Subject: Stair machines for our removal and hire depots

Hello,

We move safes, boilers and switch cabinets in buildings without a goods lift. Four people on a strap is no longer acceptable to us. We need a battery-powered stair-climbing lift platform, and we expect to take 300 a year. We run the machines and pay for their repairs.

It must carry 1,000 kg and keep the goods level on the stair. Our largest goods are 1,200 mm long and 650 mm wide, with their centre of mass up to 350 mm above the face they lie on. Tall goods are loaded leaning, so the platform must also tip to at least 55 degrees on level ground without the machine going over. Flat, its deck should be no more than 400 mm above the floor.

Our stairs go up to 35 degrees, with treads up to 280 mm deep. A 3 m storey should take less than 90 seconds. Loaded, the machine has to turn on a landing 1.9 m square. Ready to travel, it may be 920 mm wide and weigh 250 kg, which our tail lifts can take. Steps are often stone or oak and must not be marked.

One charge should give an hour of work. Machines stand in wet yards, so the electrics need IP54. The operator must be able to stand clear of the load, and a bystander must be able to stop the machine by hand. If power or any supply line fails on the stair, nothing may run away.

We expect about 400 hours of fully loaded climbing before a major repair. Our fitters should be able to change whatever runs on the steps with hand tools, without taking out a motor.

This is a mid-priced machine: price matters, but standing time costs us more. Your works cuts, folds, welds and machines steel. Please avoid press tools and casting moulds, which 300 machines a year won't repay.

Regards,
Fleet manager

# The design

**Keeping the goods over the steps**

A stepping lifter would stand on one tread at a time. With 1,200 mm of goods on a 280 mm tread, somebody has to balance it. Two long tracks lie across several step edges instead. At 35 degrees the edges are 280 / cos 35 = 342 mm apart, so axles 1,000 mm apart always span at least two.

The deck hinges at its uphill end and rises at the other, which keeps it level. The load's height then no longer moves its weight along the stair. At the worst moment the outer edges in contact are only 500 − 342 = 158 mm from the middle, or 129 mm measured level. The load's centre must therefore lie 201 to 460 mm behind the hinge. Goods 1,200 mm long against the toe plate put it at 409 mm. Goods shorter than about 780 mm would lie too near the hinge there. They go against a stop bar, 60 mm behind the hinge, which suits lengths from 282 to 800 mm: 60 + 282 / 2 = 201 and 60 + 800 / 2 = 460. Two screws release it, as a fixed one would push the longest goods to 660 mm. Fitting it stays a loading rule for the operator, and so does strapping still shorter goods farther back. Nothing checks it, yet 1,000 kg of goods 500 mm long at the toe plate would turn the machine over at full tilt, as 1,000 × 173 exceeds 190 × 742. A way to bar this must be worked out.

**What each track must pull**

I calculate with 1,215 kg in all. The slope asks 1,215 × 9.81 × sin 35 / 2 = 3.42 kN a track. On a pitch radius of 79.6 mm that is 272 N m. Sliding friction of 0.2 inside the belt adds 78 N m, and starting about 9, giving 359 N m. Turning on a landing, with friction of 0.6 under the rubber and 0.2 inside the belt, asks about 324 N m.

At 58 degrees a second the belt runs 4.8 m/min. A 3 m storey is 5.23 m of slope and takes 65 s.

**A gear train under low headroom**

The bay is 169 mm high between belly and cover. A worm reducer holds the machine at rest, which suits a stair. One that gave 420 N m by itself would need about 1.7 times the size of a size 50 unit, some 245 mm high. I use the size 50, 30:1 and 84 N m, followed by spur gears of 11 and 57 teeth: 84 × 57 / 11 = 435 N m, or 420 after losses. An 800 W motor of 5.1 N m drives it, with a spring-applied 4 N m brake on its tail.

The gears are 16MnCr5, hobbed and case-hardened. Their flanks are the weak point. I estimate 1,560 MPa at rated torque against an endurance of about 1,500, so their life is finite.

A milled aluminium housing holds reducer and pinion bush in line, and two dowels place it on the wall. The 42CrMo4 shaft runs in two 6207 bearings, one in the wall and one in the outer track plate. The inner one locates it and the outer one floats.

**Rubber outside, teeth inside**

Steel-corded rubber belts, 75 mm wide, have cleats outside and AT10 teeth inside. The cleats are 12 mm high. Bare steel chain would mark oak. The lower run slides on a polyethylene skid whose lips guide the belt when turning. Sprocket and idler are cut from one spoked aluminium extrusion. Its die is cheap beside a casting mould, and it serves four wheels in every machine. The idler axle has 17 mm of take-up.

**Levelling and tipping on one hinge**

With the load centred on the deck, 475 mm behind the hinge, lifting starts at about 4.9 kN m including the deck. The shortest cylinder lever is 142 mm, so the cylinders push 34 kN together. One cylinder would need a 71 mm bore and the middle of the chassis, where the battery stands. Two of 50 mm bore lie beside it and work at about 87 bar, below the 125 bar relief setting. Their full 250 mm stroke would carry the deck to 65 degrees; a stop tube in each ends it at 213 mm and 56 degrees. There the load has passed the hinge and pulls. Counterbalance valves hold it there too.

Each hinge pin takes about 24 kN at relief pressure. Its 22 mm spigot, bored for an M14 bolt, sees 24,000 × 14 / 874 = 384 MPa, so the pin is 42CrMo4, which yields at about 750.

**Feet for the steep position**

At 56 degrees the largest goods have their centre at x = 550 − 409 cos 56 + 480 sin 56 = 719 mm, beyond the tracks. Two folding outriggers put feet at 742 mm. With goods of 800 mm length, whose centre reaches 831 mm, they take about 5.7 kN each, against a rating of 6 kN. A load 50 mm off centre puts 5.7 × 436 / 386 = 6.4 kN on one, so foot and hinge must be made stronger. Counted at only 190 kg, the machine resists tipping with about 1.6 times the moment that these goods exert, if its centre is near the middle. Nothing senses whether the feet are down, so this rests on the operator. Switches at each arm's hinge must bar tipping the deck out of level until both arms are swung out and their feet bear. How they sense a bearing foot, and how their leads pass the belts and part when a track plate comes off, has yet to be worked out.

The arm is a 14 × 57 mm S355 bar: 6,000 × 261 / 7,581 = 207 MPa beside its hinge, against a yield of 355.

**A thin deck for heavy feet**

A 2 mm aluminium skin is bonded to steel tubes, with no open bay over 95 mm wide. A thicker plate on fewer tubes would add mass. A cabinet foot with a quarter of the load stresses a rib to 2,450 × 500 / 4 / 1,363 = 225 MPa, below its yield of 355. Between ribs it dents the skin, which would need 2,450 × 95 / 8 / (160 × 2² / 6) = 273 mm of its length to stay under 160 MPa. A thicker skin or a spreader board must be added.

The toe plate holds 8.1 kN at full tilt. With that force at half its height, stress across the screw holes is about 140 MPa. Goods that touch only its top edge would take a 6 mm plate to some 440 MPa and bend it, so it is 8 mm thick, which gives 440 × (6 / 8)² = 248 MPa for about 3.5 kg more. Its five M8 screws, 23.5 mm above the skirt's lower edge, then pull (8.1 × 216 / 23.5 + 8.1) / 5 = 16.5 kN each. They are of class 10.9, which bears about 24 kN under a countersunk head.

The stop bar is a folded 6 mm angle, 60 mm high. Pushed at its top edge at full tilt, it pulls its two M8 screws with 8.1 × 60 / 32 / 2 = 7.6 kN each, against a proof load of 21. They hold in bushes welded into the deck rails.

**Making 300 a year**

Plates are laser-cut, folded where needed and welded, and tubes are sawn. The holes for cylinder and hinge pins are reamed flat, then held in line on jig bars for welding. Bearing seats are bored after welding. Steel weldments are painted. Motors, reducers, cylinders, power pack, battery, belts and bearings are bought.

**Oil, wires and stops**

The power pack lies between the motors and gives 2.5 l/min. Four hoses pass the bulkhead. Those to the cylinder feet lie in loose bows, so that they bend on at least 50 mm. Burst valves in the cylinder ports shut at 4 l/min. The deck's leads cross close to the hinge axis, where they need least slack.

A radio receiver lets the operator stand clear. Two stop buttons, on the tail and on the deck's left side, cut the contactor, set the brakes and centre the oil valve.

**Assembly and repairs**

Shafts go in from outside and drive units from above, then idlers, belts and track plates. Power pack, remaining electrics, cylinders, cover, battery and deck follow.

To change a belt, the fitter jacks up the machine, props the raised deck and removes battery and cover. He slackens the idler, takes out five screws inside the wall and the outer tension screw, and slides off the track plate. Ten screws free the outer wheel flanges. The motors stay in. The machine carries no deck prop and no hand pump; the workshop must supply the prop. One hinged to the chassis must take its place; its seat under the deck, and a catch that keeps it off the belt when folded, have yet to be worked out.

**Against the brief**

- Payload of 1,000 kg: sized for it, but for deck skin and outriggers; to be proved by a load test.
- Stair of 35 degrees: met for torque with a centred load, 359 N m against 420; grip and balance to be tested. A load 50 mm off centre asks 406, and 406 + 359 × 35 / 1,215 = 416 if the machine weighs 250 kg, not the 215 counted, so next to nothing is left. A friction of 0.3 inside the belt would add 78 / 2 = 39 and exceed 420, so it must be measured and, if need be, a stronger reducer fitted.
- Level goods: met on the flight, by a tilt range of 0.4 to 56 degrees; levelling while the machine tips over the top step is to be tested. To follow 35 degrees at 2.5 l/min the deck takes 7 s on the way up, where it sinks with 0.3 l of oil, and 11 s on the way down, where it rises with 0.47 l; the machine drops faster, so damped legs at both ends must let it down.
- Storey under 90 s: met, 65 s at 35 degrees, or 65 + 11 = 76 s with the slower let-down at the top step.
- Landing of 1.9 m: met, the swept circle is 1.68 m.
- Width of 920 mm: met, 833 mm with outriggers folded.
- Mass of 250 kg: open. The parts add up to about 224 kg; the tipping sums count only 190, to be safe. Legs, prop, outrigger switches and whatever the other open points add must fit in the remaining 26 kg, so the first machine must be weighed.
- Goods of 1,200 × 650 mm: met, the deck is 1,331 × 758 mm.
- Deck height of 400 mm: met, 347 mm at its higher end.
- Tipping to 55 degrees: the deck reaches 56. At 55 the largest goods' centre is at 709 mm, inside the feet; shorter goods can lie beyond them, so stability is to be tested. At 65, goods of 1,000 kg and 800 mm length would reach 897 mm and turn it over, as 1,000 × 155 exceeds 190 × 742. The stop tube in each cylinder ends the tilt at 56 degrees, where they reach 550 − 209 cos 56 + 480 sin 56 = 831 mm and only 1,000 × 89 stands against 190 × 742.
- One hour: met for the charge: both motors take 2 × 18 × 359 / 500 = 26 A, pump and controls about 8, and 40 / 34 = 1.2 h. Heat is open: twenty storeys without a pause warm the drives by 45 K, and from 80 °C the drivers cut back. The bay needs more cooling, unless the buyer's hour holds enough pauses.
- IP54: foam-sealed bay; to be tested. Battery, plug and the deck button's contacts lie outside it and must be sealed to IP54 themselves.
- Operator clear, stop by hand: provided; radio range to be tested.
- Power or hose failure: worm, brakes and valves hold; to be tested.
- Unmarked steps: to be tested. The stowed outrigger feet hang only 4 mm above the cleats' tips, so they must be screwed up before a climb.
- 400 hours: not shown. With shocks the gear flanks take about 1,880 MPa against 1,950 for 500 hours, too close for an estimate; they need a full calculation or a wider face, then a test.
- Belt change by hand tools: provided, motors stay in; reach to the inner screws to be tested.
- No press tools or casting moulds: met.
- Price: not costed.

**To be done next**

1. Work out the damped legs, the outrigger switches and the deck prop, and settle the open points above.
2. Draw these, all still missing from the model that follows.
3. Release it only when all of them are in and the tests named above are passed.

design.py (build123d, millimetres) builds the pieces and their assembly, and ends with product, the parts list, where each made piece names the folder of its shop programs. Its other words: bodies: what moves as one, the first standing still; joins: how the copies of a body hold; joints: a tree, each at 0 in the pose drawn; stops: copies that meet at the end of a range; loops: pins that close a linkage; couples: gears, screws, belts and cables; rolls: how it runs on the floor; cables: drawn only; order: each copy with the way it comes from, and how far; show: about six seconds of the product at work; along: threaded on before the wire is fixed; carries: the load of its use; yearly: how many are made in a year; spec: the ratings, loads, sizes and flows of such a product; drives: what moves each axis; tools: tool points with their payload. Part 1 of 4:

FILE: design.py
"""Tracked stair-climbing lift platform for 1,000 kg: two rubber tracks, a deck that two oil cylinders tilt, two outriggers."""

import math

from build123d import *


# x runs from the battery end to the toe end. A size that ends in _Y is a distance from the middle plane.
SIDES = (-1, 1)  # right, left
TILT, MIN_TILT, MAX_TILT = 31, 0.4, 56  # the deck as it stands, on its pads, and at the end of the stroke

# Tracks: endless belts with AT10 teeth inside and cleats outside
AXLE_X, AXLE_Z, TRACK_Y = 500, 102, 310.5
TRACK_W, BELT_PITCH, WHEEL_TEETH = 75, 10, 50
PITCH_R = WHEEL_TEETH * BELT_PITCH / (2 * math.pi)
BELT_LENGTH = 4 * AXLE_X + WHEEL_TEETH * BELT_PITCH
BELT_BACK_R, BELT_LAND_R = 90, 78.7
BELT_TOOTH = [(3.65, 0), (2.5, 2.5)]  # half width, height
CLEAT_PITCH, FIRST_CLEAT = 50, 28
CLEAT = [(15, -3), (14, 0), (12.5, 3), (11, 3), (10, 6), (8.5, 6), (7.5, 9), (6, 9), (4.5, 12)]  # half width, height

# Wheels: AT10 pulleys, turned and hobbed from a five-spoke extrusion
WHEEL_W, WHEEL_D, WHEEL_GROOVE = 76, 157.3, [(3.9, 0), (2.7, 2.8)]
WHEEL_IN_Y, WHEEL_OUT_Y = TRACK_Y - WHEEL_W / 2, TRACK_Y + WHEEL_W / 2
SPOKES, SPOKE_W, RIM_R, HUB_R, SCREW_R, SCREW_BOSS_R = 5, 7, 70, 32, 68, 6.5
FLANGE_D, FLANGE_BORE, FLANGE_T, FLANGE_SCREW_DEEP = 166, 122, 2, 13
SPROCKET_BORE, SPROCKET_PLAY = 38, 0.05
IDLER_BEARING = (25, 52, 15)  # 6205
IDLER_BORE, IDLER_SEAT, IDLER_CORE = IDLER_BEARING[1] - 0.015, 19, 46  # M7
IDLER_BEARING_Y = WHEEL_W / 2 - IDLER_SEAT  # from the track's middle to each bearing

# Chassis
WALL_T, WALL_OUT_Y, END_R = 5, 266, 80
WALL_IN_Y = WALL_OUT_Y - WALL_T
KEEL_Z, WALL_TOP, COVER_Z = AXLE_Z - END_R, AXLE_Z + END_R, 195
END_X = AXLE_X + END_R
HINGE_X, HINGE_Z, EAR_R, EAR_SLOPE = 550, 209, 30, 35
TAB_X0, TAB_X1, TAB_TOP = -536, -418, 265
COVER_REAR_X, COVER_KNEE_X, COVER_FRONT_X, COVER_FRONT_Z = -488, -15, 50, 178
TAIL_KNEE, TAIL_Z, TAIL_T = (-553, 165), 124, 2  # the fixed tail behind the cover
DOUBLER_T, DOUBLER_X, DOUBLER_FOOT = 8, 495, 138
CROSS_X0, CROSS_X1, CROSS_H, CROSS_T, CROSS_NOTCH = 482, 542, 120, 3, (22, 24)
CROSS_TOP = AXLE_Z + CROSS_H / 2
BELLY_T, BELLY_END_X, BELLY_TOP = 2, 60, 108
BULKHEAD_X, BULKHEAD_T, BULKHEAD_TOP = 45, 1.5, 175  # closes the drive bay behind the cover's skirt
BELLY_Z = KEEL_Z + BELLY_T
FLOOR_T, FLOOR_X0, FLOOR_X1, FLOOR_Y = 6, -482, -335, 104  # carries the electrics between the drives
FLOOR_Z = BELLY_Z + FLOOR_T
BEAM, BEAM_X = (60, 30, 2), 80  # tubes are width, height, wall
CROSS_BEAM, CROSS_BEAM_X, CROSS_BEAM_Z, BEAM_PLAY = (60, 40, 3), 360, 54, 0.6  # passes through both walls to carry the track plates
BEAM_TOP = BELLY_Z + BEAM[1]
LEDGE_W, LEDGE_T, LEDGE_FRONT, LEDGE_REAR = 24, 3, (46, 33), -492  # the frame under the cover
RIVET_HOLE, RIVET_HEAD, RIVET_SINK, RIVET_L = 7, (10, 1), 9.4, 11.5  # blind rivet nuts M5, as set

# Track plates, guides and tensioners
PLATE_T, PLATE_OUT_Y = 6, 360
PLATE_IN_Y = PLATE_OUT_Y - PLATE_T
POST_D, POST_L, POST_TAP = 20, PLATE_IN_Y - WALL_OUT_Y, 20
POSTS = [(-345, 76), (-100, 84), (-100, 138), (385, 138)]  # x, z; a straight driver reaches each from across the chassis
PILOT_POST, PILOT, PILOT_WASHER = (-315, 76), (14, 4.5), (8.4, 24, 2)  # its spigot, in a reamed hole of the wall, lines up the drive shaft's two seats
SPIGOT_L, SPIGOT_T, SPIGOT_PITCH, SPIGOT_PLAY = 60, 10, 36, 0.6  # two on each track plate slide into the cross beam
GUIDE_X, GUIDE_L, GUIDE_R = -5, 790, 76  # GUIDE_R: from the axles to the running faces
LOWER_GUIDE, UPPER_GUIDE = (40, 30, 2), (74, 20, 2)  # two tubes side by side, and an angle
STRIP_W, STRIP_T, STRIP_RAMP, STRIP_SINK, STRIP_SCREWS = 64, 8, 30, 1, (-365, -122, 122, 365)  # STRIP_RAMP: the lead-in's angle to the belt
SKID_L, SKID_LIP, SKID_PLAY = 890, (5, 9), 0.5  # the lower run's strip reaches between the wheels' flanges, and its lips guide the belt
STRIP_SCREW_Y = WALL_OUT_Y + 1.5 * LOWER_GUIDE[0]
TAKE_UP_X0, TAKE_UP_X1, TAKE_UP_W = 491, 508, 25.2  # the slots of the idler axle
BLOCK_X0, BLOCK_X1, BLOCK_H, BLOCK_T, BLOCK_POCKET, BLOCK_FLAT = 355, 535, 50, 22, 19, 1.5
BLOCK_SCREW_XS, BLOCK_TAP = (380, 455), 16
BLOCK_HOLLOW, BLOCK_HOLLOW_X = (76, 30), 432  # in the back of the steel block
TENSION_Y = (PLATE_OUT_Y - WALL_IN_Y + BLOCK_T) / 2  # from the track's middle to each tension screw
AXLE_L, AXLE_COLLAR, AXLE_STUD = 137, 31, 22

# Drive shaft and its bearings
DRIVE_BEARING = (35, 72, 17)  # 6207
BOSS_D, BOSS_L, BOSS_LIP, BOSS_CORE, BOSS_FILLET = 85, 26, 3, 64, 4.5
BORE_GROOVE = (75, 2.65)  # DIN 472, 72 x 2.5
SHAFT_GROOVE, END_GROOVE = (23.9, 1.3), (33, 1.6)  # DIN 471, 25 x 1.2 and 35 x 1.5
INNER_BEARING_Y = WALL_OUT_Y - BOSS_LIP - DRIVE_BEARING[2]
OUTER_BEARING_Y = PLATE_IN_Y + BOSS_LIP
SHAFT_Y0, SHAFT_Y1, COLLAR_D, SHAFT_TAP = 205, 379, 46, 24
SLIP, PRESS, LEAD_IN = 0.03, 0.01, 0.6  # off a shaft that slides in, onto one that is pressed in; chamfer of a bore
SPROCKET_KEY, PINION_KEY, MOTOR_KEY = (10, 8, 70), (8, 7, 50), (5, 5, 16)  # DIN 6885 A; the sprocket has two
KEY_SEAT = {10: (5, 3.3), 8: (4, 3.3), 5: (3, 2.3)}  # depth in the shaft and in the hub
GEAR_HEX, GEAR_HEX_PLAY, GEAR_PILOT = 30, 0.05, 6  # the gear is driven by a hexagon, and centred on a round length beside the bearing

# Spur stage, worm reducer, motor and brake
MODULE, GEAR_TEETH, PINION_TEETH, SHIFT, BACKLASH, WORM_RATIO = 2.5, 57, 11, 0.35, 0.15, 30
GEAR_Y0, GEAR_FACE, GEAR_HUB_D, GEAR_HOLES = 204, (7, 41), (54, 50), (6, 43, 28)  # hub: at the washer, at the bearing; holes: count, radius, diameter
GEAR_RIM_D, GEAR_WEB, GEAR_FILLET = 119, 15, 2  # the rim reaches over the bearing's boss
GEAR_L = INNER_BEARING_Y - GEAR_Y0
WASHER_D, WASHER_T, LOCK_WASHER = 45, 6, (12.2, 18, 2.5)  # DIN 7980
REDUCER_Y, REDUCER_HALF, REDUCER_W, SLEEVE_L, SLEEVE_BORE, WORM_OFFSET = 151, 60, 86, 92, 25, 50  # size 50
REDUCER_Z, REDUCER_SPIGOT, REDUCER_PCD = 86, (70, 2.5), 85  # it hangs by its output flange, clear of the belly
GEAR_CENTRES = MODULE * (GEAR_TEETH + PINION_TEETH) / 2
MESH = math.degrees(math.asin((AXLE_Z - REDUCER_Z) / GEAR_CENTRES))
REDUCER_X = -AXLE_X + GEAR_CENTRES * math.cos(math.radians(MESH))
PINION_Y0, PINION_FACE, PINION_L, PINION_NECK = 100, (110, 145), 160, (22.5, 9)  # the neck lets the hob run out
PINION_BUSH, HOUSING_Y = (20, 23, 15), REDUCER_Y + REDUCER_W / 2  # the housing holds the bush in line with the reducer's spigot, and both to the wall
HOUSING_L, HOUSING_FLANGE, HOUSING_SPAN, HOUSING_CORNER = WALL_IN_Y - HOUSING_Y, 16, (-42, -8, 60), 12  # span: where the flange and the bridge begin, and where both end
HOUSING_CHEEK_R, HOUSING_ROOM, HOUSING_RECESS, HOUSING_SEAT, HOUSING_HOLE = 18, 48, 3, 7, 18
HOUSING_TAPS, HOUSING_DOWELS, DOWEL = [(30, 6), (6, 30), (48, 48)], [(50, 8), (8, 50)], (8, 20)  # forward and up from the pinion
DOWEL_BORE = DOWEL[0] - 0.03  # the dowels are tight in the housing
DOWEL_SLOT = (DOWEL[0] + 2, DOWEL[0] + SLIP)  # in the wall the first dowel has a round hole, and the second a slot that points at it
MOTOR_FACE, MOTOR_FLANGE, MOTOR_FLANGE_T, MOTOR_BOLTS, MOTOR_D, MOTOR_L, MOTOR_SHAFT = 80, 100, 8, 84, 96, 165, 14
MOTOR_X, MOTOR_Z = REDUCER_X + MOTOR_FACE, REDUCER_Z + WORM_OFFSET
BRAKE_D, BRAKE_L, BRAKE_PCD = 87, 42.3, 72

# Tilt cylinders
RAM_Y, FOOT_X, FOOT_Z, EYE_U, EYE_W = 216, 323, 130, -800, 92  # u, w: along and square to the deck, from the hinge
BARREL_D, BARREL_START, BARREL_END, GLAND_D, GLAND_L = 63, 50, 532, 66, 33
RAM_BORE, ROD_D, RAM_CLOSED, STROKE, PISTON = 50, 30, 594, 213, (92, 132)  # the stop tube takes the rest of a stroke of 250
EYE_D, EYE_WIDTH, PIN_D, PIN_L, PIN_GROOVE = 46, 46, 25, 70, (19, 4.5)
PORTS, PORT_H, PORT_THREAD = (78, 497), 38, 13.16  # G 1/4
PORT_TAPS, BURST_VALVE_DEEP, BURST_VALVE_L = (21, 10), 11, 8  # the foot's port is deep, for a hose-burst valve under the elbow
LUG_T, LUG_GAP = 6, 48
LUG_IN_Y = RAM_Y - LUG_GAP / 2 - LUG_T
PIN_Y0 = LUG_IN_Y - 9
TIE_X, TIE_Z, TIE_SLEEVE = 72, 125, (20, 3)
KEEPER, KEEPER_PITCH, KEEPER_OFFSET = (46, 24, 4), 30, 22  # after DIN 15058
PIVOT_D, PIVOT_SPIGOT, PIVOT_HEX, PIVOT_Y0, PIVOT_HEAD = 30, 22, 36, 220, 5
HINGE_BUSH, HINGE_BOSS_D, HINGE_BOSS_L = (30, 34, 20), 48, 22
THRUST_WASHER, HINGE_SHIM = (30.2, 48, 1.5), (30, 42, 1)  # between boss and doubler; the shim is picked, from none to 2.5, to leave 0.5 of play

# Deck
DECK_U0, DECK_U1, DECK_Y, DECK_TOP, DECK_BOTTOM, SKIN_T = -1140, 191, 379, 130, 68, 2
FRAME_TOP = DECK_TOP - SKIN_T
FRAME_U0, FRAME_Y = DECK_U0 + 2 * SKIN_T, DECK_Y - 2 * SKIN_T
SEAM, RELIEF = 0.2, 4.2  # the skin's corners are drawn as folded, before they are welded shut and dressed
BATTERY_NOTCH = (170, 6)  # the battery slides out through the notch in the rear skirt
RAIL, RAIL_IN_Y = (40, 60, 2.5), 250
RAIL_Y = RAIL_IN_Y + RAIL[0] / 2
HINGE_BOSS_Y = RAIL_IN_Y - HINGE_BOSS_L
RIB, RIB_US, RIB_CLIP_YS = (20, 40, 1.2), (-1110, -1005, *range(-500, 51, 110)), (-150, 150)  # no bay of the skin is over 95 long
FLAT_RIB, FLAT_RIB_US = (40, 20, 2), (-748, -620)  # over the cylinders' glands and banjos
LIFT_BEAM, LIFT_BEAM_U = (60, 40, 2.5), -870
STUB, STUB_US = (30, 60, 1.5), (-1110, -860, -480, -100)
STUB_L = FRAME_Y - RAIL_IN_Y - RAIL[0]
SIDE_TUBE, SIDE_U0, SIDE_U1, SIDE_OUT_Y = (40, 60, 1.5), -894, -62, 365
SIDE_W = DECK_BOTTOM - SIDE_TUBE[1] / 2
TOE_T, TOE_R, TOE_TOP, TOE_CORNER, TOE_LIP_U = 8, 8, 315, 40, 148
TOE_SCREW_YS, TOE_SCREW_W = [175 * k for k in range(-2, 3)], 99
TOE_BAR, TOE_BUSH_D, TOE_BUSH_TAP = (40, 60, 2), 16, 20  # a tube across the rails' ends, with a tapped bush for each screw
TOE_BAR_U, TOE_BAR_W = DECK_U1 - SKIN_T - TOE_BAR[0], FRAME_TOP - TOE_BAR[1] / 2
STOP_BAR, STOP_BAR_U, STOP_BAR_Y = (60, 60, 6), -60, 290  # height, foot, thickness; short goods lie against it, and it comes off for long ones
STOP_BAR_SCREW_U = STOP_BAR_U + 28
HINGE_LUG_T, HINGE_LUG_TOP, GUSSET_U, GUSSET = 6, 86, 60, (34, 38, 6)
LUG_WINDOW, LUG_CLIP = [(-300, 58, 6), (-300, 42, 6), (-205, 10, 6), (-150, 10, 6), (-150, 58, 6)], (-45, 40)
PAD, PAD_U = (104, 36, 20), -1031
LOOP_PLATE, LOOP_US, LOOP_SPAN, LOOP_OUT, LOOP_D, LOOP_R = (90, 54, 3), (-827, -139), 72, 26, 10, 15

# Outriggers
SWING_X, SWING_Y, SWING_RANGE, ARM_REACH, FOOT_Y = 467, 401, 180, 275, 386
KNUCKLE_D, KNUCKLE_L, SWING_PIN_D, SWING_HEAD = 28, 59.3, 16, (19, 3)
BASE, BASE_GAP, BASE_SCREWS = (70, 55, 6), BLOCK_H / 2, [(x, z) for x in (-25, 25) for z in (10, 42)]  # welded to the top and bottom of the tension block
HINGE_BLOCK_H, HINGE_BLOCK_R, ARM_GAP = 50, 12, 60
ARM_T, ARM_H, ARM_STRAIGHT, ARM_BEND_R = 14, 57, 180, 20
SWING_STOP_D, SWING_STOP_X = 10, 487  # a stud on the tension block, in front of the knuckle; it stops the arm straight ahead, with its knob outside the deck
FOOT_THREAD, FOOT_D, FOOT_H, FOOT_CLEAR, FOOT_TAP, KNOB_D, KNOB_Z = 14, 49, 34, 4, 18, 47, 158
FOOT_UP, FOOT_DOWN = 21, 26

# Cover and battery
COVER_T, COVER_Y, COVER_SKIRT_Z = 2, 260, 58
COVER_SCREW_XS, COVER_SCREW_Y = (-390, -267, -144, 22), 253
LIP_SLOPE, LIP_X, LIP_SCREW_X, LIP_SCREW_YS = 25, -513.5, -506.5, (110, COVER_SCREW_Y)  # the cover's rear lip
SEAL_W, SEAL_T, SHIM = 8, 3, (7.1, 13, 1)  # foam, squeezed by a third to the height of the rivet nuts' heads on their shims
LEAD_HOLE, VENT_HOLE = (-40, 104, 25.2), (26, -23, 15)  # x, y, diameter
HOSE_PORTS, UNION_PORTS, LEAD_PORT = [(-22, 122), (20, 122)], [(-104, 128), (104, 148)], (-104, 68)  # y, z in the bulkhead
HOSE_GROMMET, LEAD_GROMMET, UNION_HOLE = (25, 19, 30), (16, 12, 20), 13.5  # hole, bore, flange; a crimped hose end passes the bare hole
SIGNAL_D, BUNDLE_R = 4, 3  # three leads run forward in one bundle
AERIAL_X, AERIAL_Y, PANEL_X, STOP_Y, BREAKER_YS = -533, 185, -563, 150, (75, 30)  # on the tail; stop button and breakers face the rear, outside the deck
DECK_STOP_AT = (RIB_US[4], 90)  # u, w: a second stop button, in the deck's left skirt
BATTERY_X0, BATTERY_X1, BATTERY_CAPS, BATTERY_W, BATTERY_H, BATTERY_Z = -572, 19, (23, 41), 160, 84, 200
BATTERY_RAIL_X0, BATTERY_RAIL_X1, BATTERY_RAIL_SCREWS, LOCK_X, LOCK_Z = -540, -30, (-450, -320, -190, -60), -525, 206
PLUG_Y, PLUG_Z = -20, 222

# Power pack and electrics
PACK_X, PACK_FEET, VALVE_Z = -140, (30, 90), 160
FRONT_OUTLET_Y, SIDE_OUTLET, OUTLET_L = 20, (-128, 96, 128), 20  # to the cylinders' foot ends; the elbows to their rod ends
DRIVER, DRIVER_AT, DRIVER_HOLES = (120, 90, 45), (-25, 112), (108, 56)
DRIVER_SOCKETS, DRIVER_SOCKET_Z = {"motor": -61, "hall": -43, "plus": -25, "minus": -7, "signal": 11}, 80  # x
SMALL_UNIT, SMALL_UNIT_AT, SMALL_UNIT_HOLES = (84, 36, 28), (-230, 112), 72  # fuse holder and receiver
CONTACTOR, CONTACTOR_AT, CONVERTER, CONVERTER_AT, UNIT_HOLES = (48, 84, 70), (-359, 58), (48, 84, 32), (-359, -58), 72
TERMINAL_AT, TERMINAL_H = (-359, 0), 54
UNIT_FLANGE, SOCKET_H = 3, 10
INCLINOMETER, INCLINOMETER_AT, INCLINOMETER_HOLES = (60, 30, 20), (-105, 45), 48  # u, w, on the right hinge lug
BREAKER, BREAKER_STUD, BREAKER_PITCH = (17, 35, 42), 9, 18
BOARD, BOARD_X, BOARD_HOLES, STANDOFF_H = (90, 130, 1.6), -433, (80, 120), 12
OUTPUTS = ("right brake", "lower", "pump", "contactor", "raise", "left brake")
INPUTS = ("supply", "right driver", "receiver", "deck switch", "left driver", "stop")
SOCKET_X, SOCKET_PITCH = 36, 18
SOCKETS = {name: (x, SOCKET_PITCH * (k - 2.5)) for x, names in ((SOCKET_X, OUTPUTS), (-SOCKET_X, INPUTS)) for k, name in enumerate(names)} | {"inclinometer": (-12, 28)}
SENSOR_X, SENSOR_Z, SENSOR_FACE_Y, SENSOR_BRACKET_Y, SENSOR_BRACKET_T = 416, 174, 242, 224, 3
UNIONS = [((184, -12, 134), 14), ((180, 2, 153), 17)]  # middle, slope
FOOT_HOSE_BOWS = [((302, -22, 174), (335, -84, 219)), ((300, 13, 196), (337, 82, 227))]  # on to the elbows; their slack keeps each bend at 50 or more through the whole tilt
UNION_HALF, HOSE_D, HOSE_GRIP = 62, 13, 16
UNION_TAIL, UNION_STUD, UNION_NUT, HOSE_END_L = 56, 15.5, (19, 5), 42  # bulkhead unions, from the bulkhead's rear face
CLIP_H, CLIP_HOLE, MEMBER_CLIP = 7, 6.5, (505, -120)  # cable clips on the beams, the cross member and the deck
STRAP_X, STRAP_Y, STRAP = -200, 88, (10, 34, 44)  # straps round the looms

CLEARANCE = {3: 3.4, 4: 4.5, 5: 5.5, 6: 6.6, 8: 9, 10: 11, 12: 13, 14: 15}
PITCH = {3: 0.5, 4: 0.7, 5: 0.8, 6: 1, 8: 1.25, 12: 1.75, 14: 2}
SUNK_HEAD = 2.24  # ISO 10642, times the thread
EDGE_BREAK = 0.2  # brushed onto the large blanks that a hand meets, before they are folded; the laser cuts them with edge=0
UP = (Align.CENTER, Align.CENTER, Align.MIN)
DOWN = (Align.CENTER, Align.CENTER, Align.MAX)


# ---------------------------------------------------------------- sketches that several pieces share

def outline(corners):
    """A face through corners (x, y), or (x, y, radius) where they are rounded."""
    with BuildSketch() as sketch:
        Polygon(*[c[:2] for c in corners], align=None)
        for x, y, radius in (c for c in corners if len(c) == 3):
            fillet(sketch.vertices().sort_by_distance((x, y, 0))[0], radius)
    return sketch.sketch


def offset_path(path, t):
    """The path moved t to its left."""
    ways = [(Vector(b) - Vector(a)).normalized() for a, b in zip(path, path[1:])]
    lefts = [Vector(-w.Y, w.X) for w in ways]
    mitres = [lefts[0], *[(a + b) / (1 + a.dot(b)) for a, b in zip(lefts, lefts[1:])], lefts[-1]]
    return [(p[0] + t * m.X, p[1] + t * m.Y) for p, m in zip(path, mitres)]


def turns_of(path):
    """Degrees by which a path turns left at each of its corners."""
    heads = [math.degrees(math.atan2(b[1] - a[1], b[0] - a[0])) for a, b in zip(path, path[1:])]
    return [(b - a + 180) % 360 - 180 for a, b in zip(heads, heads[1:])]


def folded(path, t, radius):
    """The section, in XZ, of a sheet that lies to the left of path and is bent to that inner radius."""
    back, turns = offset_path(path, t), turns_of(path)
    face = [(*p, radius + t * (a > 0)) for p, a in zip(path[1:], turns)]
    rear = [(*p, radius + t * (a < 0)) for p, a in zip(back[1:], turns)]
    return Plane.XZ * outline([path[0], *face, path[-1], back[-1], *rear[::-1], back[0]])


def break_edges(sheet, t, size):
    """Chamfers the sheet that is being built, t thick, wherever its two faces meet a cut."""
    normals = {}
    for face in sheet.faces():
        for edge in face.edges():
            normals.setdefault(edge, []).append(face.normal_at(edge @ 0.5))
    if size:
        chamfer([edge for edge, (a, *b) in normals.items() if b and abs(a.dot(b[0])) < 0.1 and abs(edge.length - t) > 0.01], size)


def on_path(a, b, x):
    """The plane at x on the stretch a to b of a path in XZ, its normal to the right of the path."""
    way = Vector(b[0] - a[0], 0, b[1] - a[1]).normalized()
    return Plane((x, 0, a[1] + (x - a[0]) * way.Z / way.X), x_dir=-way, z_dir=(way.Z, 0, -way.X))


def stepped(steps, edge=1):
    """A contour (diameter, z) from z = 0 through steps (diameter, end), chamfered at both ends; a negative edge suits a bore."""
    points, z = [], 0
    for d, end in steps:
        points, z = points + [(d, z), (d, end)], end
    (first, _), (last, _) = points[0], points[-1]
    return [(first - 2 * edge, 0), (first, abs(edge)), *points[1:-1], (last, z - abs(edge)), (last - 2 * edge, z)]


def half_section(outside, bore=None):
    """Half the section, in XZ, of a round piece with those contours (diameter, z)."""
    inside = bore or [(0, outside[0][1]), (0, outside[-1][1])]
    return Plane.XZ * outline([(d / 2, z) for d, z in outside + inside[::-1]])


def pin_hole(d, length):
    """The room of a fitting hole along z, with a lead-in at both ends."""
    with BuildPart() as room:
        revolve(half_section(stepped([(d, length)], -LEAD_IN)), Axis.Z)
    return room.part


def groove_section(size, z, other_d):
    """The section of a groove (diameter, width) from z on, in a face of other_d."""
    low, high = sorted((size[0] / 2, other_d / 2))
    return Plane.XZ * outline([(low, z), (high, z), (high, z + size[1]), (low, z + size[1])])


def tube_section(size):
    w, h, wall = size
    with BuildSketch() as sketch:
        RectangleRounded(w, h, 2 * wall)
        RectangleRounded(w - 2 * wall, h - 2 * wall, wall, mode=Mode.SUBTRACT)
    return sketch.sketch


def key_seat(key, shaft_d, z):
    """The floor of a keyway in a shaft along z; it looks along +x."""
    with BuildSketch(Plane((shaft_d / 2 - KEY_SEAT[key[0]][0], 0, z), x_dir=(0, 0, 1), z_dir=(1, 0, 0))) as sketch:
        SlotOverall(key[2], key[0])
    return sketch.sketch


def hex_section(flats):
    with BuildSketch() as sketch:
        RegularPolygon(flats / 2, 6, major_radius=False)
    return sketch.sketch


def keyed_bore(d, key):
    with BuildSketch() as sketch:
        Circle(d / 2)
        Rectangle(d / 2 + KEY_SEAT[key[0]][1], key[0], align=(Align.MIN, Align.CENTER))
    return sketch.sketch


def polar(r, degrees):
    return r * math.cos(math.radians(degrees)), r * math.sin(math.radians(degrees))


def grid(centre, pitch):
    return [(centre[0] + i * pitch[0] / 2, centre[1] + j * pitch[1] / 2) for i in (-1, 1) for j in (-1, 1)]


def tip_d(teeth, shift):
    return MODULE * (teeth + 2 + 2 * shift)


def gear_section(teeth, shift):
    """Involute teeth of 20 degrees, the first on +x."""
    pitch_r, angle = MODULE * teeth / 2, math.radians(20)
    base, root, tip = pitch_r * math.cos(angle), pitch_r + MODULE * (shift - 1.25), tip_d(teeth, shift) / 2
    thick = MODULE * (math.pi / 2 + 2 * shift * math.tan(angle)) - BACKLASH
    involute = lambda a: math.tan(a) - a
    half = lambda r: math.degrees(thick / (2 * pitch_r) + involute(angle) - involute(math.acos(min(base / r, 1))))
    start = max(base, root)
    radii = [start + (tip - start) * (k / 5) ** 1.5 for k in range(6)]
    with BuildSketch() as sketch:
        with BuildLine():
            for a in (360 * k / teeth for k in range(teeth)):
                for way in (-1, 1):
                    Spline(*[polar(r, a + way * half(r)) for r in radii])
                    if root < start:
                        Line(polar(root, a + way * half(start)), polar(start, a + way * half(start)))
                CenterArc((0, 0), tip, a - half(tip), 2 * half(tip))
                CenterArc((0, 0), root, a + half(start), 360 / teeth - 2 * half(start))
        make_face()
    return sketch.sketch


# ---------------------------------------------------------------- chassis; flat plates are drawn with y for the height

EAR_TANGENT = (HINGE_X - EAR_R * math.sin(math.radians(EAR_SLOPE)), HINGE_Z + EAR_R * math.cos(math.radians(EAR_SLOPE)))
EAR_RISE = math.tan(math.radians(EAR_SLOPE))
EAR_CORNER = (END_X, EAR_TANGENT[1] + (END_X - EAR_TANGENT[0]) * EAR_RISE, EAR_R)
WALL_TAPS = grid(DRIVER_AT, DRIVER_HOLES) + [(SMALL_UNIT_AT[0] + k * SMALL_UNIT_HOLES / 2, SMALL_UNIT_AT[1]) for k in (-1, 1)]
WALL_DOWELS, WALL_SCREWS = ([(REDUCER_X + x, REDUCER_Z + z) for x, z in holes] for holes in (HOUSING_DOWELS, HOUSING_TAPS))
WALL_REAMED = [(PILOT_POST, PILOT[0]), *((p, DOWEL[0]) for p in WALL_DOWELS)]


def dowel_slot():
    """About its middle, along the line through both dowels."""
    (x0, z0), (x1, z1) = WALL_DOWELS
    with BuildSketch() as sketch:
        SlotOverall(*DOWEL_SLOT, rotation=math.degrees(math.atan2(z1 - z0, x1 - x0)))
    return sketch.sketch


def axle_openings(block_screws):
    """The bearing boss's hole, the idler's slot and the tension block's screw holes, in wall and track plate."""
    with BuildSketch() as sketch:
        with Locations((-AXLE_X, AXLE_Z)):
            Circle(BOSS_D / 2 + 0.1)
        with Locations(((TAKE_UP_X0 + TAKE_UP_X1) / 2, AXLE_Z)):
            SlotCenterToCenter(TAKE_UP_X1 - TAKE_UP_X0, TAKE_UP_W)
        with Locations(*[(x, AXLE_Z) for x in block_screws]):
            Circle(CLEARANCE[8] / 2)
    return sketch.sketch


def make_wall(edge=EDGE_BREAK):
    ear_foot = EAR_TANGENT[0] - (EAR_TANGENT[1] - WALL_TOP) / EAR_RISE
    with BuildPart() as wall:
        extrude(outline([(-END_X, KEEL_Z, END_R), (END_X, KEEL_Z, END_R), EAR_CORNER, (ear_foot, WALL_TOP, 100), (COVER_FRONT_X, WALL_TOP, 60),
                         (COVER_KNEE_X, COVER_Z, 60), (TAB_X1, COVER_Z, 33), (TAB_X1, TAB_TOP, 10), (TAB_X0, TAB_TOP, 10), (TAB_X0, 173, 14), (*TAIL_KNEE, 4), (-END_X, TAIL_Z, 4)]), WALL_T, dir=(0, 0, 1))
        break_edges(wall, WALL_T, edge)
        extrude(axle_openings(BLOCK_SCREW_XS), WALL_T, mode=Mode.SUBTRACT)
        with BuildSketch():
            with Locations((CROSS_BEAM_X, CROSS_BEAM_Z + BEAM_PLAY / 2)):  # the beam lies on the opening's lower edge
                RectangleRounded(CROSS_BEAM[0] + BEAM_PLAY, CROSS_BEAM[1] + BEAM_PLAY, 2 * CROSS_BEAM[2])
        extrude(amount=WALL_T, mode=Mode.SUBTRACT)
        with Locations((HINGE_X, HINGE_Z)):
            Hole(CLEARANCE[14] / 2)
        with Locations(*POSTS, *WALL_SCREWS):
            Hole(CLEARANCE[8] / 2)
        for place, d in WALL_REAMED:
            add(Pos(*place) * pin_hole(d, WALL_T), mode=Mode.SUBTRACT)
        extrude(Pos(*WALL_DOWELS[1]) * dowel_slot(), WALL_T, mode=Mode.SUBTRACT)
        with Locations(*WALL_TAPS):
            Hole(4 / 2)
    return wall.part


def make_hinge_doubler():
    with BuildPart() as doubler:
        extrude(outline([(DOUBLER_X, CROSS_TOP), (CROSS_X1 + 1, CROSS_TOP), (CROSS_X1 + 1, DOUBLER_FOOT, 4), (END_X, DOUBLER_FOOT, 4), EAR_CORNER,
                         (DOUBLER_X, EAR_TANGENT[1] - (EAR_TANGENT[0] - DOUBLER_X) * EAR_RISE, 6)]), DOUBLER_T, dir=(0, 0, 1))
        add(Pos(HINGE_X, HINGE_Z) * pin_hole(PIVOT_SPIGOT, DOUBLER_T), mode=Mode.SUBTRACT)
    return doubler.part


CROSS_PATH = [(CROSS_X0, CROSS_TOP - CROSS_H), (CROSS_X1, CROSS_TOP - CROSS_H), (CROSS_X1, CROSS_TOP), (CROSS_X0, CROSS_TOP)]


def make_cross_member(edge=EDGE_BREAK):
    with BuildPart() as member:
        extrude(folded(CROSS_PATH, CROSS_T, CROSS_T), WALL_IN_Y, both=True)
        with BuildSketch(Plane.YZ.offset(CROSS_X1)):  # notches for the inner tension screws
            with Locations(*[(s * WALL_IN_Y, AXLE_Z) for s in SIDES]):
                RectangleRounded(2 * CROSS_NOTCH[0], CROSS_NOTCH[1], CROSS_T)
        extrude(amount=-CROSS_T, mode=Mode.SUBTRACT)
        break_edges(member, CROSS_T, edge)
        with Locations((*MEMBER_CLIP, CROSS_TOP)):
            Hole(CLIP_HOLE / 2, CROSS_T + 1)
    return member.part


BELLY_PATH = [(-END_X, BELLY_TOP), (-END_X, KEEL_Z), (BELLY_END_X, KEEL_Z)]
PACK_SCREWS = grid((PACK_X, 0), PACK_FEET)


def make_belly(edge=EDGE_BREAK):
    with BuildPart() as belly:
        extrude(folded(BELLY_PATH, BELLY_T, END_R - BELLY_T), WALL_IN_Y, both=True)
        break_edges(belly, BELLY_T, edge)
        with Locations(*PACK_SCREWS):
            Hole(CLEARANCE[8] / 2)
    return belly.part


BULKHEAD_HOLES = [*((p, HOSE_GROMMET[0]) for p in HOSE_PORTS), *((p, UNION_HOLE) for p in UNION_PORTS), (LEAD_PORT, LEAD_GROMMET[0])]


def make_bulkhead():
    with BuildPart() as bulkhead:
        extrude(outline([(-WALL_IN_Y, BELLY_Z), (WALL_IN_Y, BELLY_Z), (WALL_IN_Y, BULKHEAD_TOP), (-WALL_IN_Y, BULKHEAD_TOP)]), BULKHEAD_T, dir=(0, 0, 1))
        for port, d in BULKHEAD_HOLES:
            with Locations(port):
                Hole(d / 2)
    return bulkhead.part


UNIT_SCREWS = [(x, y + k * UNIT_HOLES / 2) for x, y in (CONTACTOR_AT, CONVERTER_AT) for k in (-1, 1)]
STANDOFFS = grid((BOARD_X, 0), BOARD_HOLES)


def make_drive_floor():
    with BuildPart() as floor:
        with BuildSketch():
            with Locations(((FLOOR_X0 + FLOOR_X1) / 2, 0)):
                RectangleRounded(FLOOR_X1 - FLOOR_X0, 2 * FLOOR_Y, 6)
            with Locations((BOARD_X, 0)):
                RectangleRounded(BOARD_HOLES[0] - 20, BOARD_HOLES[1] + 40, 15, mode=Mode.SUBTRACT)
        extrude(amount=FLOOR_T)
        with Locations(*UNIT_SCREWS):
            Hole(4 / 2)
        with Locations(*STANDOFFS):
            Hole(3 / 2)
        with Locations(TERMINAL_AT):
            Hole(6 / 2)
    return floor.part


VENT_D, CROSS_BEAM_Y = 4, PLATE_IN_Y - 1


def tube(size, length, vents=(), d=VENT_D):
    """A length of rectangular tube along z, about its middle; one that welds close gets vents in its underside."""
    with BuildPart() as piece:
        extrude(tube_section(size), length / 2, both=True)
        for z in vents:
            with Locations(Plane((0, -size[1] / 2, z), z_dir=(0, -1, 0))):
                Hole(d / 2, size[2] + 1)
    return piece.part


def beam(size, length, clip=0, rivets=()):
    """A tube along z, with a hole for a cable clip on top, and countersunk holes for rivet nuts underneath."""
    with BuildPart() as piece:
        add(tube(size, length, () if rivets else [0]))
        if clip:
            with Locations(Plane((0, size[1] / 2, clip), z_dir=(0, 1, 0))):
                Hole(CLIP_HOLE / 2, size[2] + 1)
        for z in rivets:
            with Locations(Plane((0, -size[1] / 2, z), z_dir=(0, -1, 0))):
                CounterSinkHole(RIVET_HOLE / 2, RIVET_SINK / 2, size[2] + 1, counter_sink_angle=90)
    return piece.part


def make_floor_beam():
    return beam(BEAM, 2 * WALL_IN_Y, -LEAD_PORT[0])


def make_cross_beam():
    return beam(CROSS_BEAM, 2 * CROSS_BEAM_Y, -LEAD_PORT[0], (-STRIP_SCREW_Y, STRIP_SCREW_Y))


FOOT_KEEPER_TAPS = [(FOOT_X + k * KEEPER_PITCH / 2, FOOT_Z - KEEPER_OFFSET) for k in (-1, 1)]


def make_cylinder_bracket():
    x1, top, heel, shelf = FOOT_X + 28, FOOT_Z + 28, CROSS_BEAM_X - CROSS_BEAM[0] / 2, CROSS_BEAM_Z + CROSS_BEAM[1] / 2
    with BuildPart() as bracket:
        extrude(outline([(TIE_X - 17, BEAM_TOP), (heel - 30, BEAM_TOP, 20), (heel - 14, BEAM_TOP - 14), (heel, BEAM_TOP - 14), (heel, shelf), (x1, shelf),
                         (x1, top, 27), (FOOT_X - 28, top, 27), (FOOT_X - 33, 100, 25), (TIE_X + 50, 100, 40), (TIE_X + 10, TIE_Z + 17, 17), (TIE_X - 17, TIE_Z + 17, 17)]), LUG_T, dir=(0, 0, 1))
        add(Pos(FOOT_X, FOOT_Z) * pin_hole(PIN_D, LUG_T), mode=Mode.SUBTRACT)
        with Locations((TIE_X, TIE_Z)):
            Hole(CLEARANCE[10] / 2)
        with Locations(*FOOT_KEEPER_TAPS):
            Hole(6 / 2)
    return bracket.part


def make_tie_sleeve():
    with BuildPart() as sleeve:
        Cylinder(TIE_SLEEVE[0] / 2, LUG_GAP)
        Hole(TIE_SLEEVE[0] / 2 - TIE_SLEEVE[1])
    return sleeve.part


GUIDE_END = SKID_L / 2 - 3  # from GUIDE_X to the mitred tips of the lower guides
LOWER_X0, LOWER_X1 = GUIDE_X - GUIDE_END, CROSS_BEAM_X - CROSS_BEAM[0] / 2
LOWER_L, NOSE_L = LOWER_X1 - LOWER_X0, GUIDE_X + GUIDE_END - LOWER_X1 - CROSS_BEAM[0]
LOWER_RIVETS = [GUIDE_X + x - (LOWER_X0 + LOWER_X1) / 2 for x in STRIP_SCREWS[:-1]]  # the strip's last screw is in the cross beam


def mitre(length):
    """Cuts a guide's first end back at 45 degrees from its underside, to clear the wheel."""
    return Plane((0, -LOWER_GUIDE[1] / 2, -length / 2), z_dir=(0, -1, 1))


def make_lower_guide():
    with BuildPart() as guide:
        add(beam(LOWER_GUIDE, LOWER_L, rivets=LOWER_RIVETS))
        split(bisect_by=mitre(LOWER_L))
    return guide.part


def make_guide_nose():
    with BuildPart() as nose:
        add(tube(LOWER_GUIDE, NOSE_L))
        split(bisect_by=mitre(NOSE_L))
    return nose.part


UPPER_GUIDE_PATH = [(UPPER_GUIDE[0], 0), (0, 0), (0, -UPPER_GUIDE[1])]


def make_upper_guide():
    with BuildPart() as guide:
        extrude(folded(UPPER_GUIDE_PATH, UPPER_GUIDE[2], UPPER_GUIDE[2]), GUIDE_L / 2, both=True)
        with Locations(*[(STRIP_SCREW_Y - WALL_OUT_Y, y) for y in STRIP_SCREWS]):
            CounterSinkHole(RIVET_HOLE / 2, RIVET_SINK / 2, counter_sink_angle=90)
    return guide.part


SKID_IN = TRACK_W / 2 + SKID_PLAY
SKID_HALF = [(SKID_IN + SKID_LIP[0], 0), (SKID_IN + SKID_LIP[0], STRIP_T + SKID_LIP[1]), (SKID_IN, STRIP_T + SKID_LIP[1]), (SKID_IN, STRIP_T)]
SKID_SECTION = SKID_HALF + [(-y, z) for y, z in SKID_HALF[::-1]]


def strip(section, length):
    """A strip of that section (y, z) along x, with a ramp at each end and its screws sunk under the running face."""
    with BuildPart() as piece:
        extrude(Plane.YZ * outline(section), length / 2, both=True)
        for k in (-1, 1):
            x, z = polar(1, 90 - STRIP_RAMP)
            split(bisect_by=Plane((k * length / 2, 0, 0), z_dir=(-k * x, 0, -z)))
        with Locations(*[(x, STRIP_SCREW_Y - TRACK_Y, STRIP_T) for x in STRIP_SCREWS]):
            CounterSinkHole(CLEARANCE[5] / 2, 5 * SUNK_HEAD / 2 + STRIP_SINK, counter_sink_angle=90)
    return piece.part


def make_wear_strip():
    return strip([(-STRIP_W / 2, 0), (STRIP_W / 2, 0), (STRIP_W / 2, STRIP_T), (-STRIP_W / 2, STRIP_T)], GUIDE_L)


def make_track_skid():
    return strip(SKID_SECTION, SKID_L)


COVER_PATH = [(COVER_FRONT_X, COVER_SKIRT_Z), (COVER_FRONT_X, COVER_FRONT_Z), (COVER_KNEE_X, COVER_Z), (COVER_REAR_X, COVER_Z),
              (LIP_X, COVER_Z + (LIP_X - COVER_REAR_X) * math.tan(math.radians(LIP_SLOPE)))]
COVER_SCREWS = [p for s in SIDES for p in (*((x, s * COVER_SCREW_Y) for x in COVER_SCREW_XS), *((LIP_SCREW_X, s * y) for y in LIP_SCREW_YS))]
LEDGE_DEPTH, LEDGE_IN_Y = COVER_T + RIVET_HEAD[1] + SHIM[2], WALL_IN_Y - LEDGE_W


def on_cover(x, y=0, depth=0):
    """The place at x, y on the cover, or that far under its face."""
    k = 1 if x > COVER_KNEE_X else 2 if x > COVER_REAR_X else 3
    return on_path(COVER_PATH[k], COVER_PATH[k + 1], x).location * Pos(0, y, -depth)


def under_cover(depth, front, rear):
    """The path that far under the cover's face, from x = front to rear."""
    ends = [on_cover(x, 0, depth).position for x in (front, rear)]
    knees = [low for low, knee in zip(offset_path(COVER_PATH, depth), COVER_PATH) if rear < knee[0] < front]
    return [(ends[0].X, ends[0].Z), *knees, (ends[1].X, ends[1].Z)]


def rim(depth, t, radius, length, ys, bars):
    """A frame, t thick, that follows the cover: two sides of that length (front, rear) and ys (inside, outside), and bars (front, rear) across."""
    with BuildPart() as frame:
        for s in SIDES:
            extrude(Pos(0, s * sum(ys) / 2) * folded(under_cover(depth, *length), t, radius), (ys[1] - ys[0]) / 2, both=True)
        for bar in bars:
            extrude(folded(under_cover(depth, *bar), t, radius), ys[0], both=True)
    return frame.part


def make_cover_frame():
    with BuildPart() as frame:
        add(rim(LEDGE_DEPTH, LEDGE_T, LEDGE_T, (LEDGE_FRONT[0], LIP_X), (LEDGE_IN_Y, WALL_IN_Y), [LEDGE_FRONT]))
        with Locations(*[on_cover(*p, LEDGE_DEPTH) for p in COVER_SCREWS]):
            Hole(RIVET_HOLE / 2, 2 * LEDGE_T)
    return frame.part


def make_cover_bar():
    rear, front = ((x - LIP_SCREW_X) / math.cos(math.radians(LIP_SLOPE)) for x in (LIP_X, LEDGE_REAR))
    with BuildPart() as bar:
        extrude(outline([(rear, -LEDGE_IN_Y), (front, -LEDGE_IN_Y), (front, LEDGE_IN_Y), (rear, LEDGE_IN_Y)]), LEDGE_T, dir=(0, 0, 1))
        with Locations(*[(0, s * LIP_SCREW_YS[0]) for s in SIDES]):
            Hole(RIVET_HOLE / 2)
    return bar.part


TAIL_PATH = [under_cover(LEDGE_DEPTH, LEDGE_REAR, LIP_X)[-1], TAIL_KNEE, (-END_X, TAIL_Z), (-END_X, BELLY_TOP)]
AERIAL = on_path(*TAIL_PATH[:2], AERIAL_X).location * Pos(0, AERIAL_Y)
STOP, *BREAKERS = (on_path(*TAIL_PATH[1:3], PANEL_X).location * Pos(0, y) for y in (STOP_Y, *BREAKER_YS))
CLINCH_HOLE, STOP_HOLE, PANEL_HOLE = 6.4, 22.3, 12.5


def make_tail_plate():
    with BuildPart() as tail:
        extrude(folded(TAIL_PATH, TAIL_T, TAIL_T), WALL_IN_Y, both=True)
        with Locations(STOP):
            Hole(STOP_HOLE / 2, 2 * TAIL_T)
        with Locations(AERIAL, *BREAKERS):
            Hole(PANEL_HOLE / 2, 2 * TAIL_T)
    return tail.part


COVER_HOLES = [*[(*p, CLEARANCE[5]) for p in COVER_SCREWS], *[(x, 0, CLINCH_HOLE) for x in BATTERY_RAIL_SCREWS], LEAD_HOLE, VENT_HOLE]

def make_cover(edge=EDGE_BREAK):
    with BuildPart() as cover:
        extrude(folded(COVER_PATH, COVER_T, COVER_T), COVER_Y, both=True)
        with BuildSketch(Plane.YZ.offset(COVER_FRONT_X)):  # the cover lifts off the hoses
            for (y, z), d in BULKHEAD_HOLES[:-1]:  # the leads pass under a union, in its slot
                with Locations((y, COVER_SKIRT_Z)):
                    SlotCenterToCenter(2 * (z - COVER_SKIRT_Z), d + (8 if d != UNION_HOLE else 14), rotation=90)
        extrude(amount=-COVER_T, mode=Mode.SUBTRACT)
        break_edges(cover, COVER_T, edge)
        for x, y, d in COVER_HOLES:
            with Locations(on_cover(x, y)):
                Hole(d / 2, 2 * COVER_T)
    return cover.part


def make_sensor_bracket():
    with BuildPart() as bracket:
        extrude(outline([(SENSOR_X - 13, SENSOR_Z - 14, 6), (SENSOR_X + 14, SENSOR_Z - 14, 6), (SENSOR_X + 24, CROSS_TOP), (CROSS_X0 + 30, CROSS_TOP), (CROSS_X0 + 30, CROSS_TOP + 12, 5),
                         (SENSOR_X + 10, SENSOR_Z + 14, 20), (SENSOR_X - 13, SENSOR_Z + 14, 10)]), SENSOR_BRACKET_T, dir=(0, 0, 1))
        with BuildSketch():  # the slot sets the switching point
            with Locations((SENSOR_X, SENSOR_Z)):
                SlotCenterToCenter(5, 12.5, rotation=90)
        extrude(amount=SENSOR_BRACKET_T, mode=Mode.SUBTRACT)
    return bracket.part


# ---------------------------------------------------------------- track plates, wheels and shafts

BASE_TAPS = [(SWING_X + x, AXLE_Z + k * (BASE_GAP + z)) for k in (-1, 1) for x, z in BASE_SCREWS]


def make_track_plate(edge=EDGE_BREAK):
    with BuildPart() as plate:
        with BuildSketch():
            with Locations((0, AXLE_Z)):
                SlotCenterToCenter(2 * AXLE_X, 2 * END_R)
        extrude(amount=PLATE_T)
        break_edges(plate, PLATE_T, edge)
        extrude(axle_openings(BLOCK_SCREW_XS[:1]), PLATE_T, mode=Mode.SUBTRACT)
        with Locations(*BASE_TAPS):
            Hole(6 / 2)
    return plate.part


def make_spigot():
    half, lead_in = (CROSS_BEAM[1] - 2 * CROSS_BEAM[2] - SPIGOT_PLAY) / 2, 3
    with BuildPart() as spigot:
        extrude(outline([(0, -half), (SPIGOT_L - 2 * lead_in, -half), (SPIGOT_L, lead_in - half), (SPIGOT_L, half - lead_in), (SPIGOT_L - 2 * lead_in, half), (0, half)]), SPIGOT_T, dir=(0, 0, 1))
    return spigot.part


POST_OUTSIDE, PILOT_POST_OUTSIDE = stepped([(POST_D, POST_L)], 0.5), stepped([(POST_D, POST_L), (PILOT[0] - SLIP, POST_L + PILOT[1])], 0.5)


def post(outside):
    with BuildPart() as piece:
        revolve(half_section(outside), Axis.Z)
        with Locations((0, 0, outside[-1][1])):
            Hole(8 / 2, POST_TAP)
    return piece.part


def make_post():
    return post(POST_OUTSIDE)


def make_pilot_post():
    return post(PILOT_POST_OUTSIDE)


BOSS_OUTSIDE = stepped([(BOSS_D, BOSS_L)])
BOSS_BORE = stepped([(BOSS_CORE, BOSS_LIP), (DRIVE_BEARING[1], BOSS_L)], -LEAD_IN)
BOSS_GROOVE_Z = BOSS_LIP + DRIVE_BEARING[2]


def make_bearing_boss():
    with BuildPart() as boss:
        revolve(half_section(BOSS_OUTSIDE, BOSS_BORE), Axis.Z)
        revolve(groove_section(BORE_GROOVE, BOSS_GROOVE_Z, BOSS_CORE), Axis.Z, mode=Mode.SUBTRACT)
    return boss.part


BOSS_PROUD = BOSS_L - PLATE_T
OUTER_BOSS_OUTSIDE = [*BOSS_OUTSIDE[:2], (BOSS_D, BOSS_PROUD - BOSS_FILLET), (BOSS_D + 2 * BOSS_FILLET, BOSS_PROUD - 0.5), (BOSS_D + 2 * BOSS_FILLET, BOSS_PROUD), (BOSS_D, BOSS_PROUD), *BOSS_OUTSIDE[2:]]


def make_outer_boss():
    """Its lip is outside and its seat open inward: the bearing floats, and the track plate slides off it. The collar sets it in the plate, under the fillet weld."""
    with BuildPart() as boss:
        revolve(half_section(OUTER_BOSS_OUTSIDE, BOSS_BORE), Axis.Z)
    return boss.part


def tension_block(screw_xs):
    with BuildPart() as block:
        with BuildSketch():
            with Locations(((BLOCK_X0 + BLOCK_X1) / 2, 0)):
                SlotOverall(BLOCK_X1 - BLOCK_X0, BLOCK_H)
            with Locations((BLOCK_X1, 0)):  # the screw's seat
                Rectangle(2 * BLOCK_FLAT, BLOCK_H, mode=Mode.SUBTRACT)
        extrude(amount=BLOCK_T)
        with BuildSketch():
            with Locations(((TAKE_UP_X0 + TAKE_UP_X1) / 2, 0)):
                SlotCenterToCenter(TAKE_UP_X1 - TAKE_UP_X0, TAKE_UP_W)
        extrude(amount=BLOCK_POCKET, mode=Mode.SUBTRACT)
        with Locations(*[(x, 0) for x in screw_xs]):
            Cylinder(8 / 2, BLOCK_TAP, align=UP, mode=Mode.SUBTRACT)
        with Locations(Plane((BLOCK_X1, 0, BLOCK_T / 2), z_dir=(1, 0, 0))):
            Hole(CLEARANCE[8] / 2, BLOCK_X1 - TAKE_UP_X1)
    return block.part


def make_outer_tension_block():
    with BuildPart() as block:
        add(tension_block(BLOCK_SCREW_XS[:1]))
        with BuildSketch():
            with Locations((BLOCK_HOLLOW_X, 0)):
                SlotOverall(*BLOCK_HOLLOW)
        extrude(amount=BLOCK_POCKET, mode=Mode.SUBTRACT)
    return block.part


def make_inner_tension_block():
    with BuildPart() as block:
        add(tension_block(BLOCK_SCREW_XS))
        with BuildSketch():  # the axle's nut locks the setting
            with Locations(((TAKE_UP_X0 + TAKE_UP_X1) / 2, 0)):
                SlotCenterToCenter(TAKE_UP_X1 - TAKE_UP_X0, CLEARANCE[12])
        extrude(amount=BLOCK_T, mode=Mode.SUBTRACT)
    return block.part


FLANGE_SCREWS = [polar(SCREW_R, 360 * k / SPOKES) for k in range(SPOKES)]


def spoked_section(d):
    with BuildSketch() as room:  # between the spokes
        Circle(RIM_R)
        Circle(HUB_R, mode=Mode.SUBTRACT)
        with PolarLocations(0, SPOKES):
            Rectangle(RIM_R + 1, SPOKE_W, align=(Align.MIN, Align.CENTER), mode=Mode.SUBTRACT)
        with Locations(*FLANGE_SCREWS):
            Circle(SCREW_BOSS_R, mode=Mode.SUBTRACT)
        fillet(room.vertices(), 3)
    with BuildSketch() as section:
        Circle(d / 2)
        add(room.sketch, mode=Mode.SUBTRACT)
    return section.sketch


def pulley_section():
    (mouth, _), (floor, depth) = WHEEL_GROOVE
    r = WHEEL_D / 2
    with BuildSketch() as section:
        add(spoked_section(WHEEL_D))
        with PolarLocations(0, WHEEL_TEETH):
            Polygon((r, -mouth), (r, mouth), (r - depth, floor), (r - depth, -floor), align=None, mode=Mode.SUBTRACT)
    return section.sketch


def wheel(bore):
    with BuildPart() as piece:
        extrude(pulley_section(), WHEEL_W)
        revolve(half_section(bore), Axis.Z, mode=Mode.SUBTRACT)
        for face in (Plane.XY.offset(WHEEL_W), Plane((0, 0, 0), x_dir=(1, 0, 0), z_dir=(0, 0, -1))):
            with Locations(face):
                with Locations(*FLANGE_SCREWS):
                    Hole(4 / 2, FLANGE_SCREW_DEEP)
    return piece.part


SPROCKET_INSIDE, KEY_TURNS = stepped([(SPROCKET_BORE, WHEEL_W)], -LEAD_IN), (0, 180)
IDLER_INSIDE = stepped([(IDLER_BORE, IDLER_SEAT), (IDLER_CORE, WHEEL_W - IDLER_SEAT), (IDLER_BORE, WHEEL_W)], -LEAD_IN)


def make_sprocket():
    with BuildPart() as sprocket:
        add(wheel(SPROCKET_INSIDE))
        for turn in KEY_TURNS:
            extrude(Rot(0, 0, turn) * keyed_bore(SPROCKET_BORE, SPROCKET_KEY), WHEEL_W, mode=Mode.SUBTRACT)
    return sprocket.part


def make_idler():
    return wheel(IDLER_INSIDE)


def make_wheel_flange():
    with BuildPart() as flange:
        Cylinder(FLANGE_D / 2, FLANGE_T, align=UP)
        Hole(FLANGE_BORE / 2)
        with Locations(*FLANGE_SCREWS):
            Hole(CLEARANCE[4] / 2)
    return flange.part


AXLE_SEAT_END = AXLE_L / 2 + IDLER_BEARING_Y + IDLER_BEARING[2]  # where the far circlip sits
AXLE_OUTSIDE = stepped([(IDLER_BEARING[0] - SLIP, AXLE_L - AXLE_SEAT_END), (IDLER_BEARING[0] + PRESS, AXLE_L / 2 - IDLER_BEARING_Y), (AXLE_COLLAR, AXLE_L / 2 + IDLER_BEARING_Y),
                        (IDLER_BEARING[0] + PRESS, AXLE_SEAT_END), (IDLER_BEARING[0] - SLIP, AXLE_L - 1)], 0.6)
AXLE_STUD_OUTSIDE = [(9.6, -AXLE_STUD), (12, 1.2 - AXLE_STUD), (12, 0)]
AXLE_RELIEF = (9.4, 3)


def make_idler_axle():
    with BuildPart() as axle:
        revolve(half_section(AXLE_STUD_OUTSIDE + AXLE_OUTSIDE), Axis.Z)
        revolve(groove_section(AXLE_RELIEF, -AXLE_RELIEF[1], 12), Axis.Z, mode=Mode.SUBTRACT)
        for z in (AXLE_L - AXLE_SEAT_END - SHAFT_GROOVE[1], AXLE_SEAT_END):
            revolve(groove_section(SHAFT_GROOVE, z, AXLE_COLLAR), Axis.Z, mode=Mode.SUBTRACT)
        with Locations(*[Plane((0, 0, AXLE_L / 2 + k * TENSION_Y), z_dir=(1, 0, 0)) for k in (-1, 1)]):
            Hole(8 / 2)
    return axle.part


SHAFT_L, SHAFT_HEX_L, END_GROOVE_Z = SHAFT_Y1 - SHAFT_Y0, INNER_BEARING_Y - GEAR_PILOT - SHAFT_Y0, OUTER_BEARING_Y + DRIVE_BEARING[2] - SHAFT_Y0
SHAFT_STEPS = [(DRIVE_BEARING[0] - SLIP, INNER_BEARING_Y), (DRIVE_BEARING[0] + PRESS, WALL_OUT_Y - BOSS_LIP), (COLLAR_D, WHEEL_IN_Y), (SPROCKET_BORE - SPROCKET_PLAY, OUTER_BEARING_Y), (DRIVE_BEARING[0] + PRESS, SHAFT_Y1)]
SHAFT_OUTSIDE = [(GEAR_HEX - 1, 0), (SHAFT_STEPS[0][0], 2), *stepped([(d, y - SHAFT_Y0) for d, y in SHAFT_STEPS])[2:]]


def make_drive_shaft():
    with BuildPart() as shaft:
        revolve(half_section(SHAFT_OUTSIDE), Axis.Z)
        with BuildSketch():
            Circle(COLLAR_D / 2)
            add(hex_section(GEAR_HEX - GEAR_HEX_PLAY), mode=Mode.SUBTRACT)
        extrude(amount=SHAFT_HEX_L, mode=Mode.SUBTRACT)
        for turn in KEY_TURNS:
            extrude(Rot(0, 0, turn) * key_seat(SPROCKET_KEY, SPROCKET_BORE, TRACK_Y - SHAFT_Y0), SPROCKET_KEY[1], mode=Mode.SUBTRACT)
        revolve(groove_section(END_GROOVE, END_GROOVE_Z, COLLAR_D), Axis.Z, mode=Mode.SUBTRACT)
        with Locations(Plane.XY.offset(SHAFT_L), Plane((0, 0, 0), z_dir=(0, 0, -1))):
            Hole(12 / 2, SHAFT_TAP)
    return shaft.part


RING_L = OUTER_BEARING_Y - WHEEL_OUT_Y
RING_OUTSIDE, RING_BORE = stepped([(COLLAR_D, RING_L)], 0.4), stepped([(SPROCKET_BORE + 0.2, RING_L)], -0.4)


def make_spacer_ring():
    with BuildPart() as ring:
        revolve(half_section(RING_OUTSIDE, RING_BORE), Axis.Z)
    return ring.part


GEAR_OUTSIDE = stepped([(GEAR_HUB_D[0], GEAR_FACE[0]), (tip_d(GEAR_TEETH, -SHIFT), GEAR_FACE[1]), (GEAR_HUB_D[1], GEAR_L)], 0.5)
GEAR_RECESS_Z = GEAR_FACE[0] + GEAR_WEB
GEAR_BORE = stepped([(GEAR_HEX - 0.4, GEAR_L - GEAR_PILOT - 0.5), (DRIVE_BEARING[0], GEAR_L)], -LEAD_IN)  # as turned, before the hexagon is broached
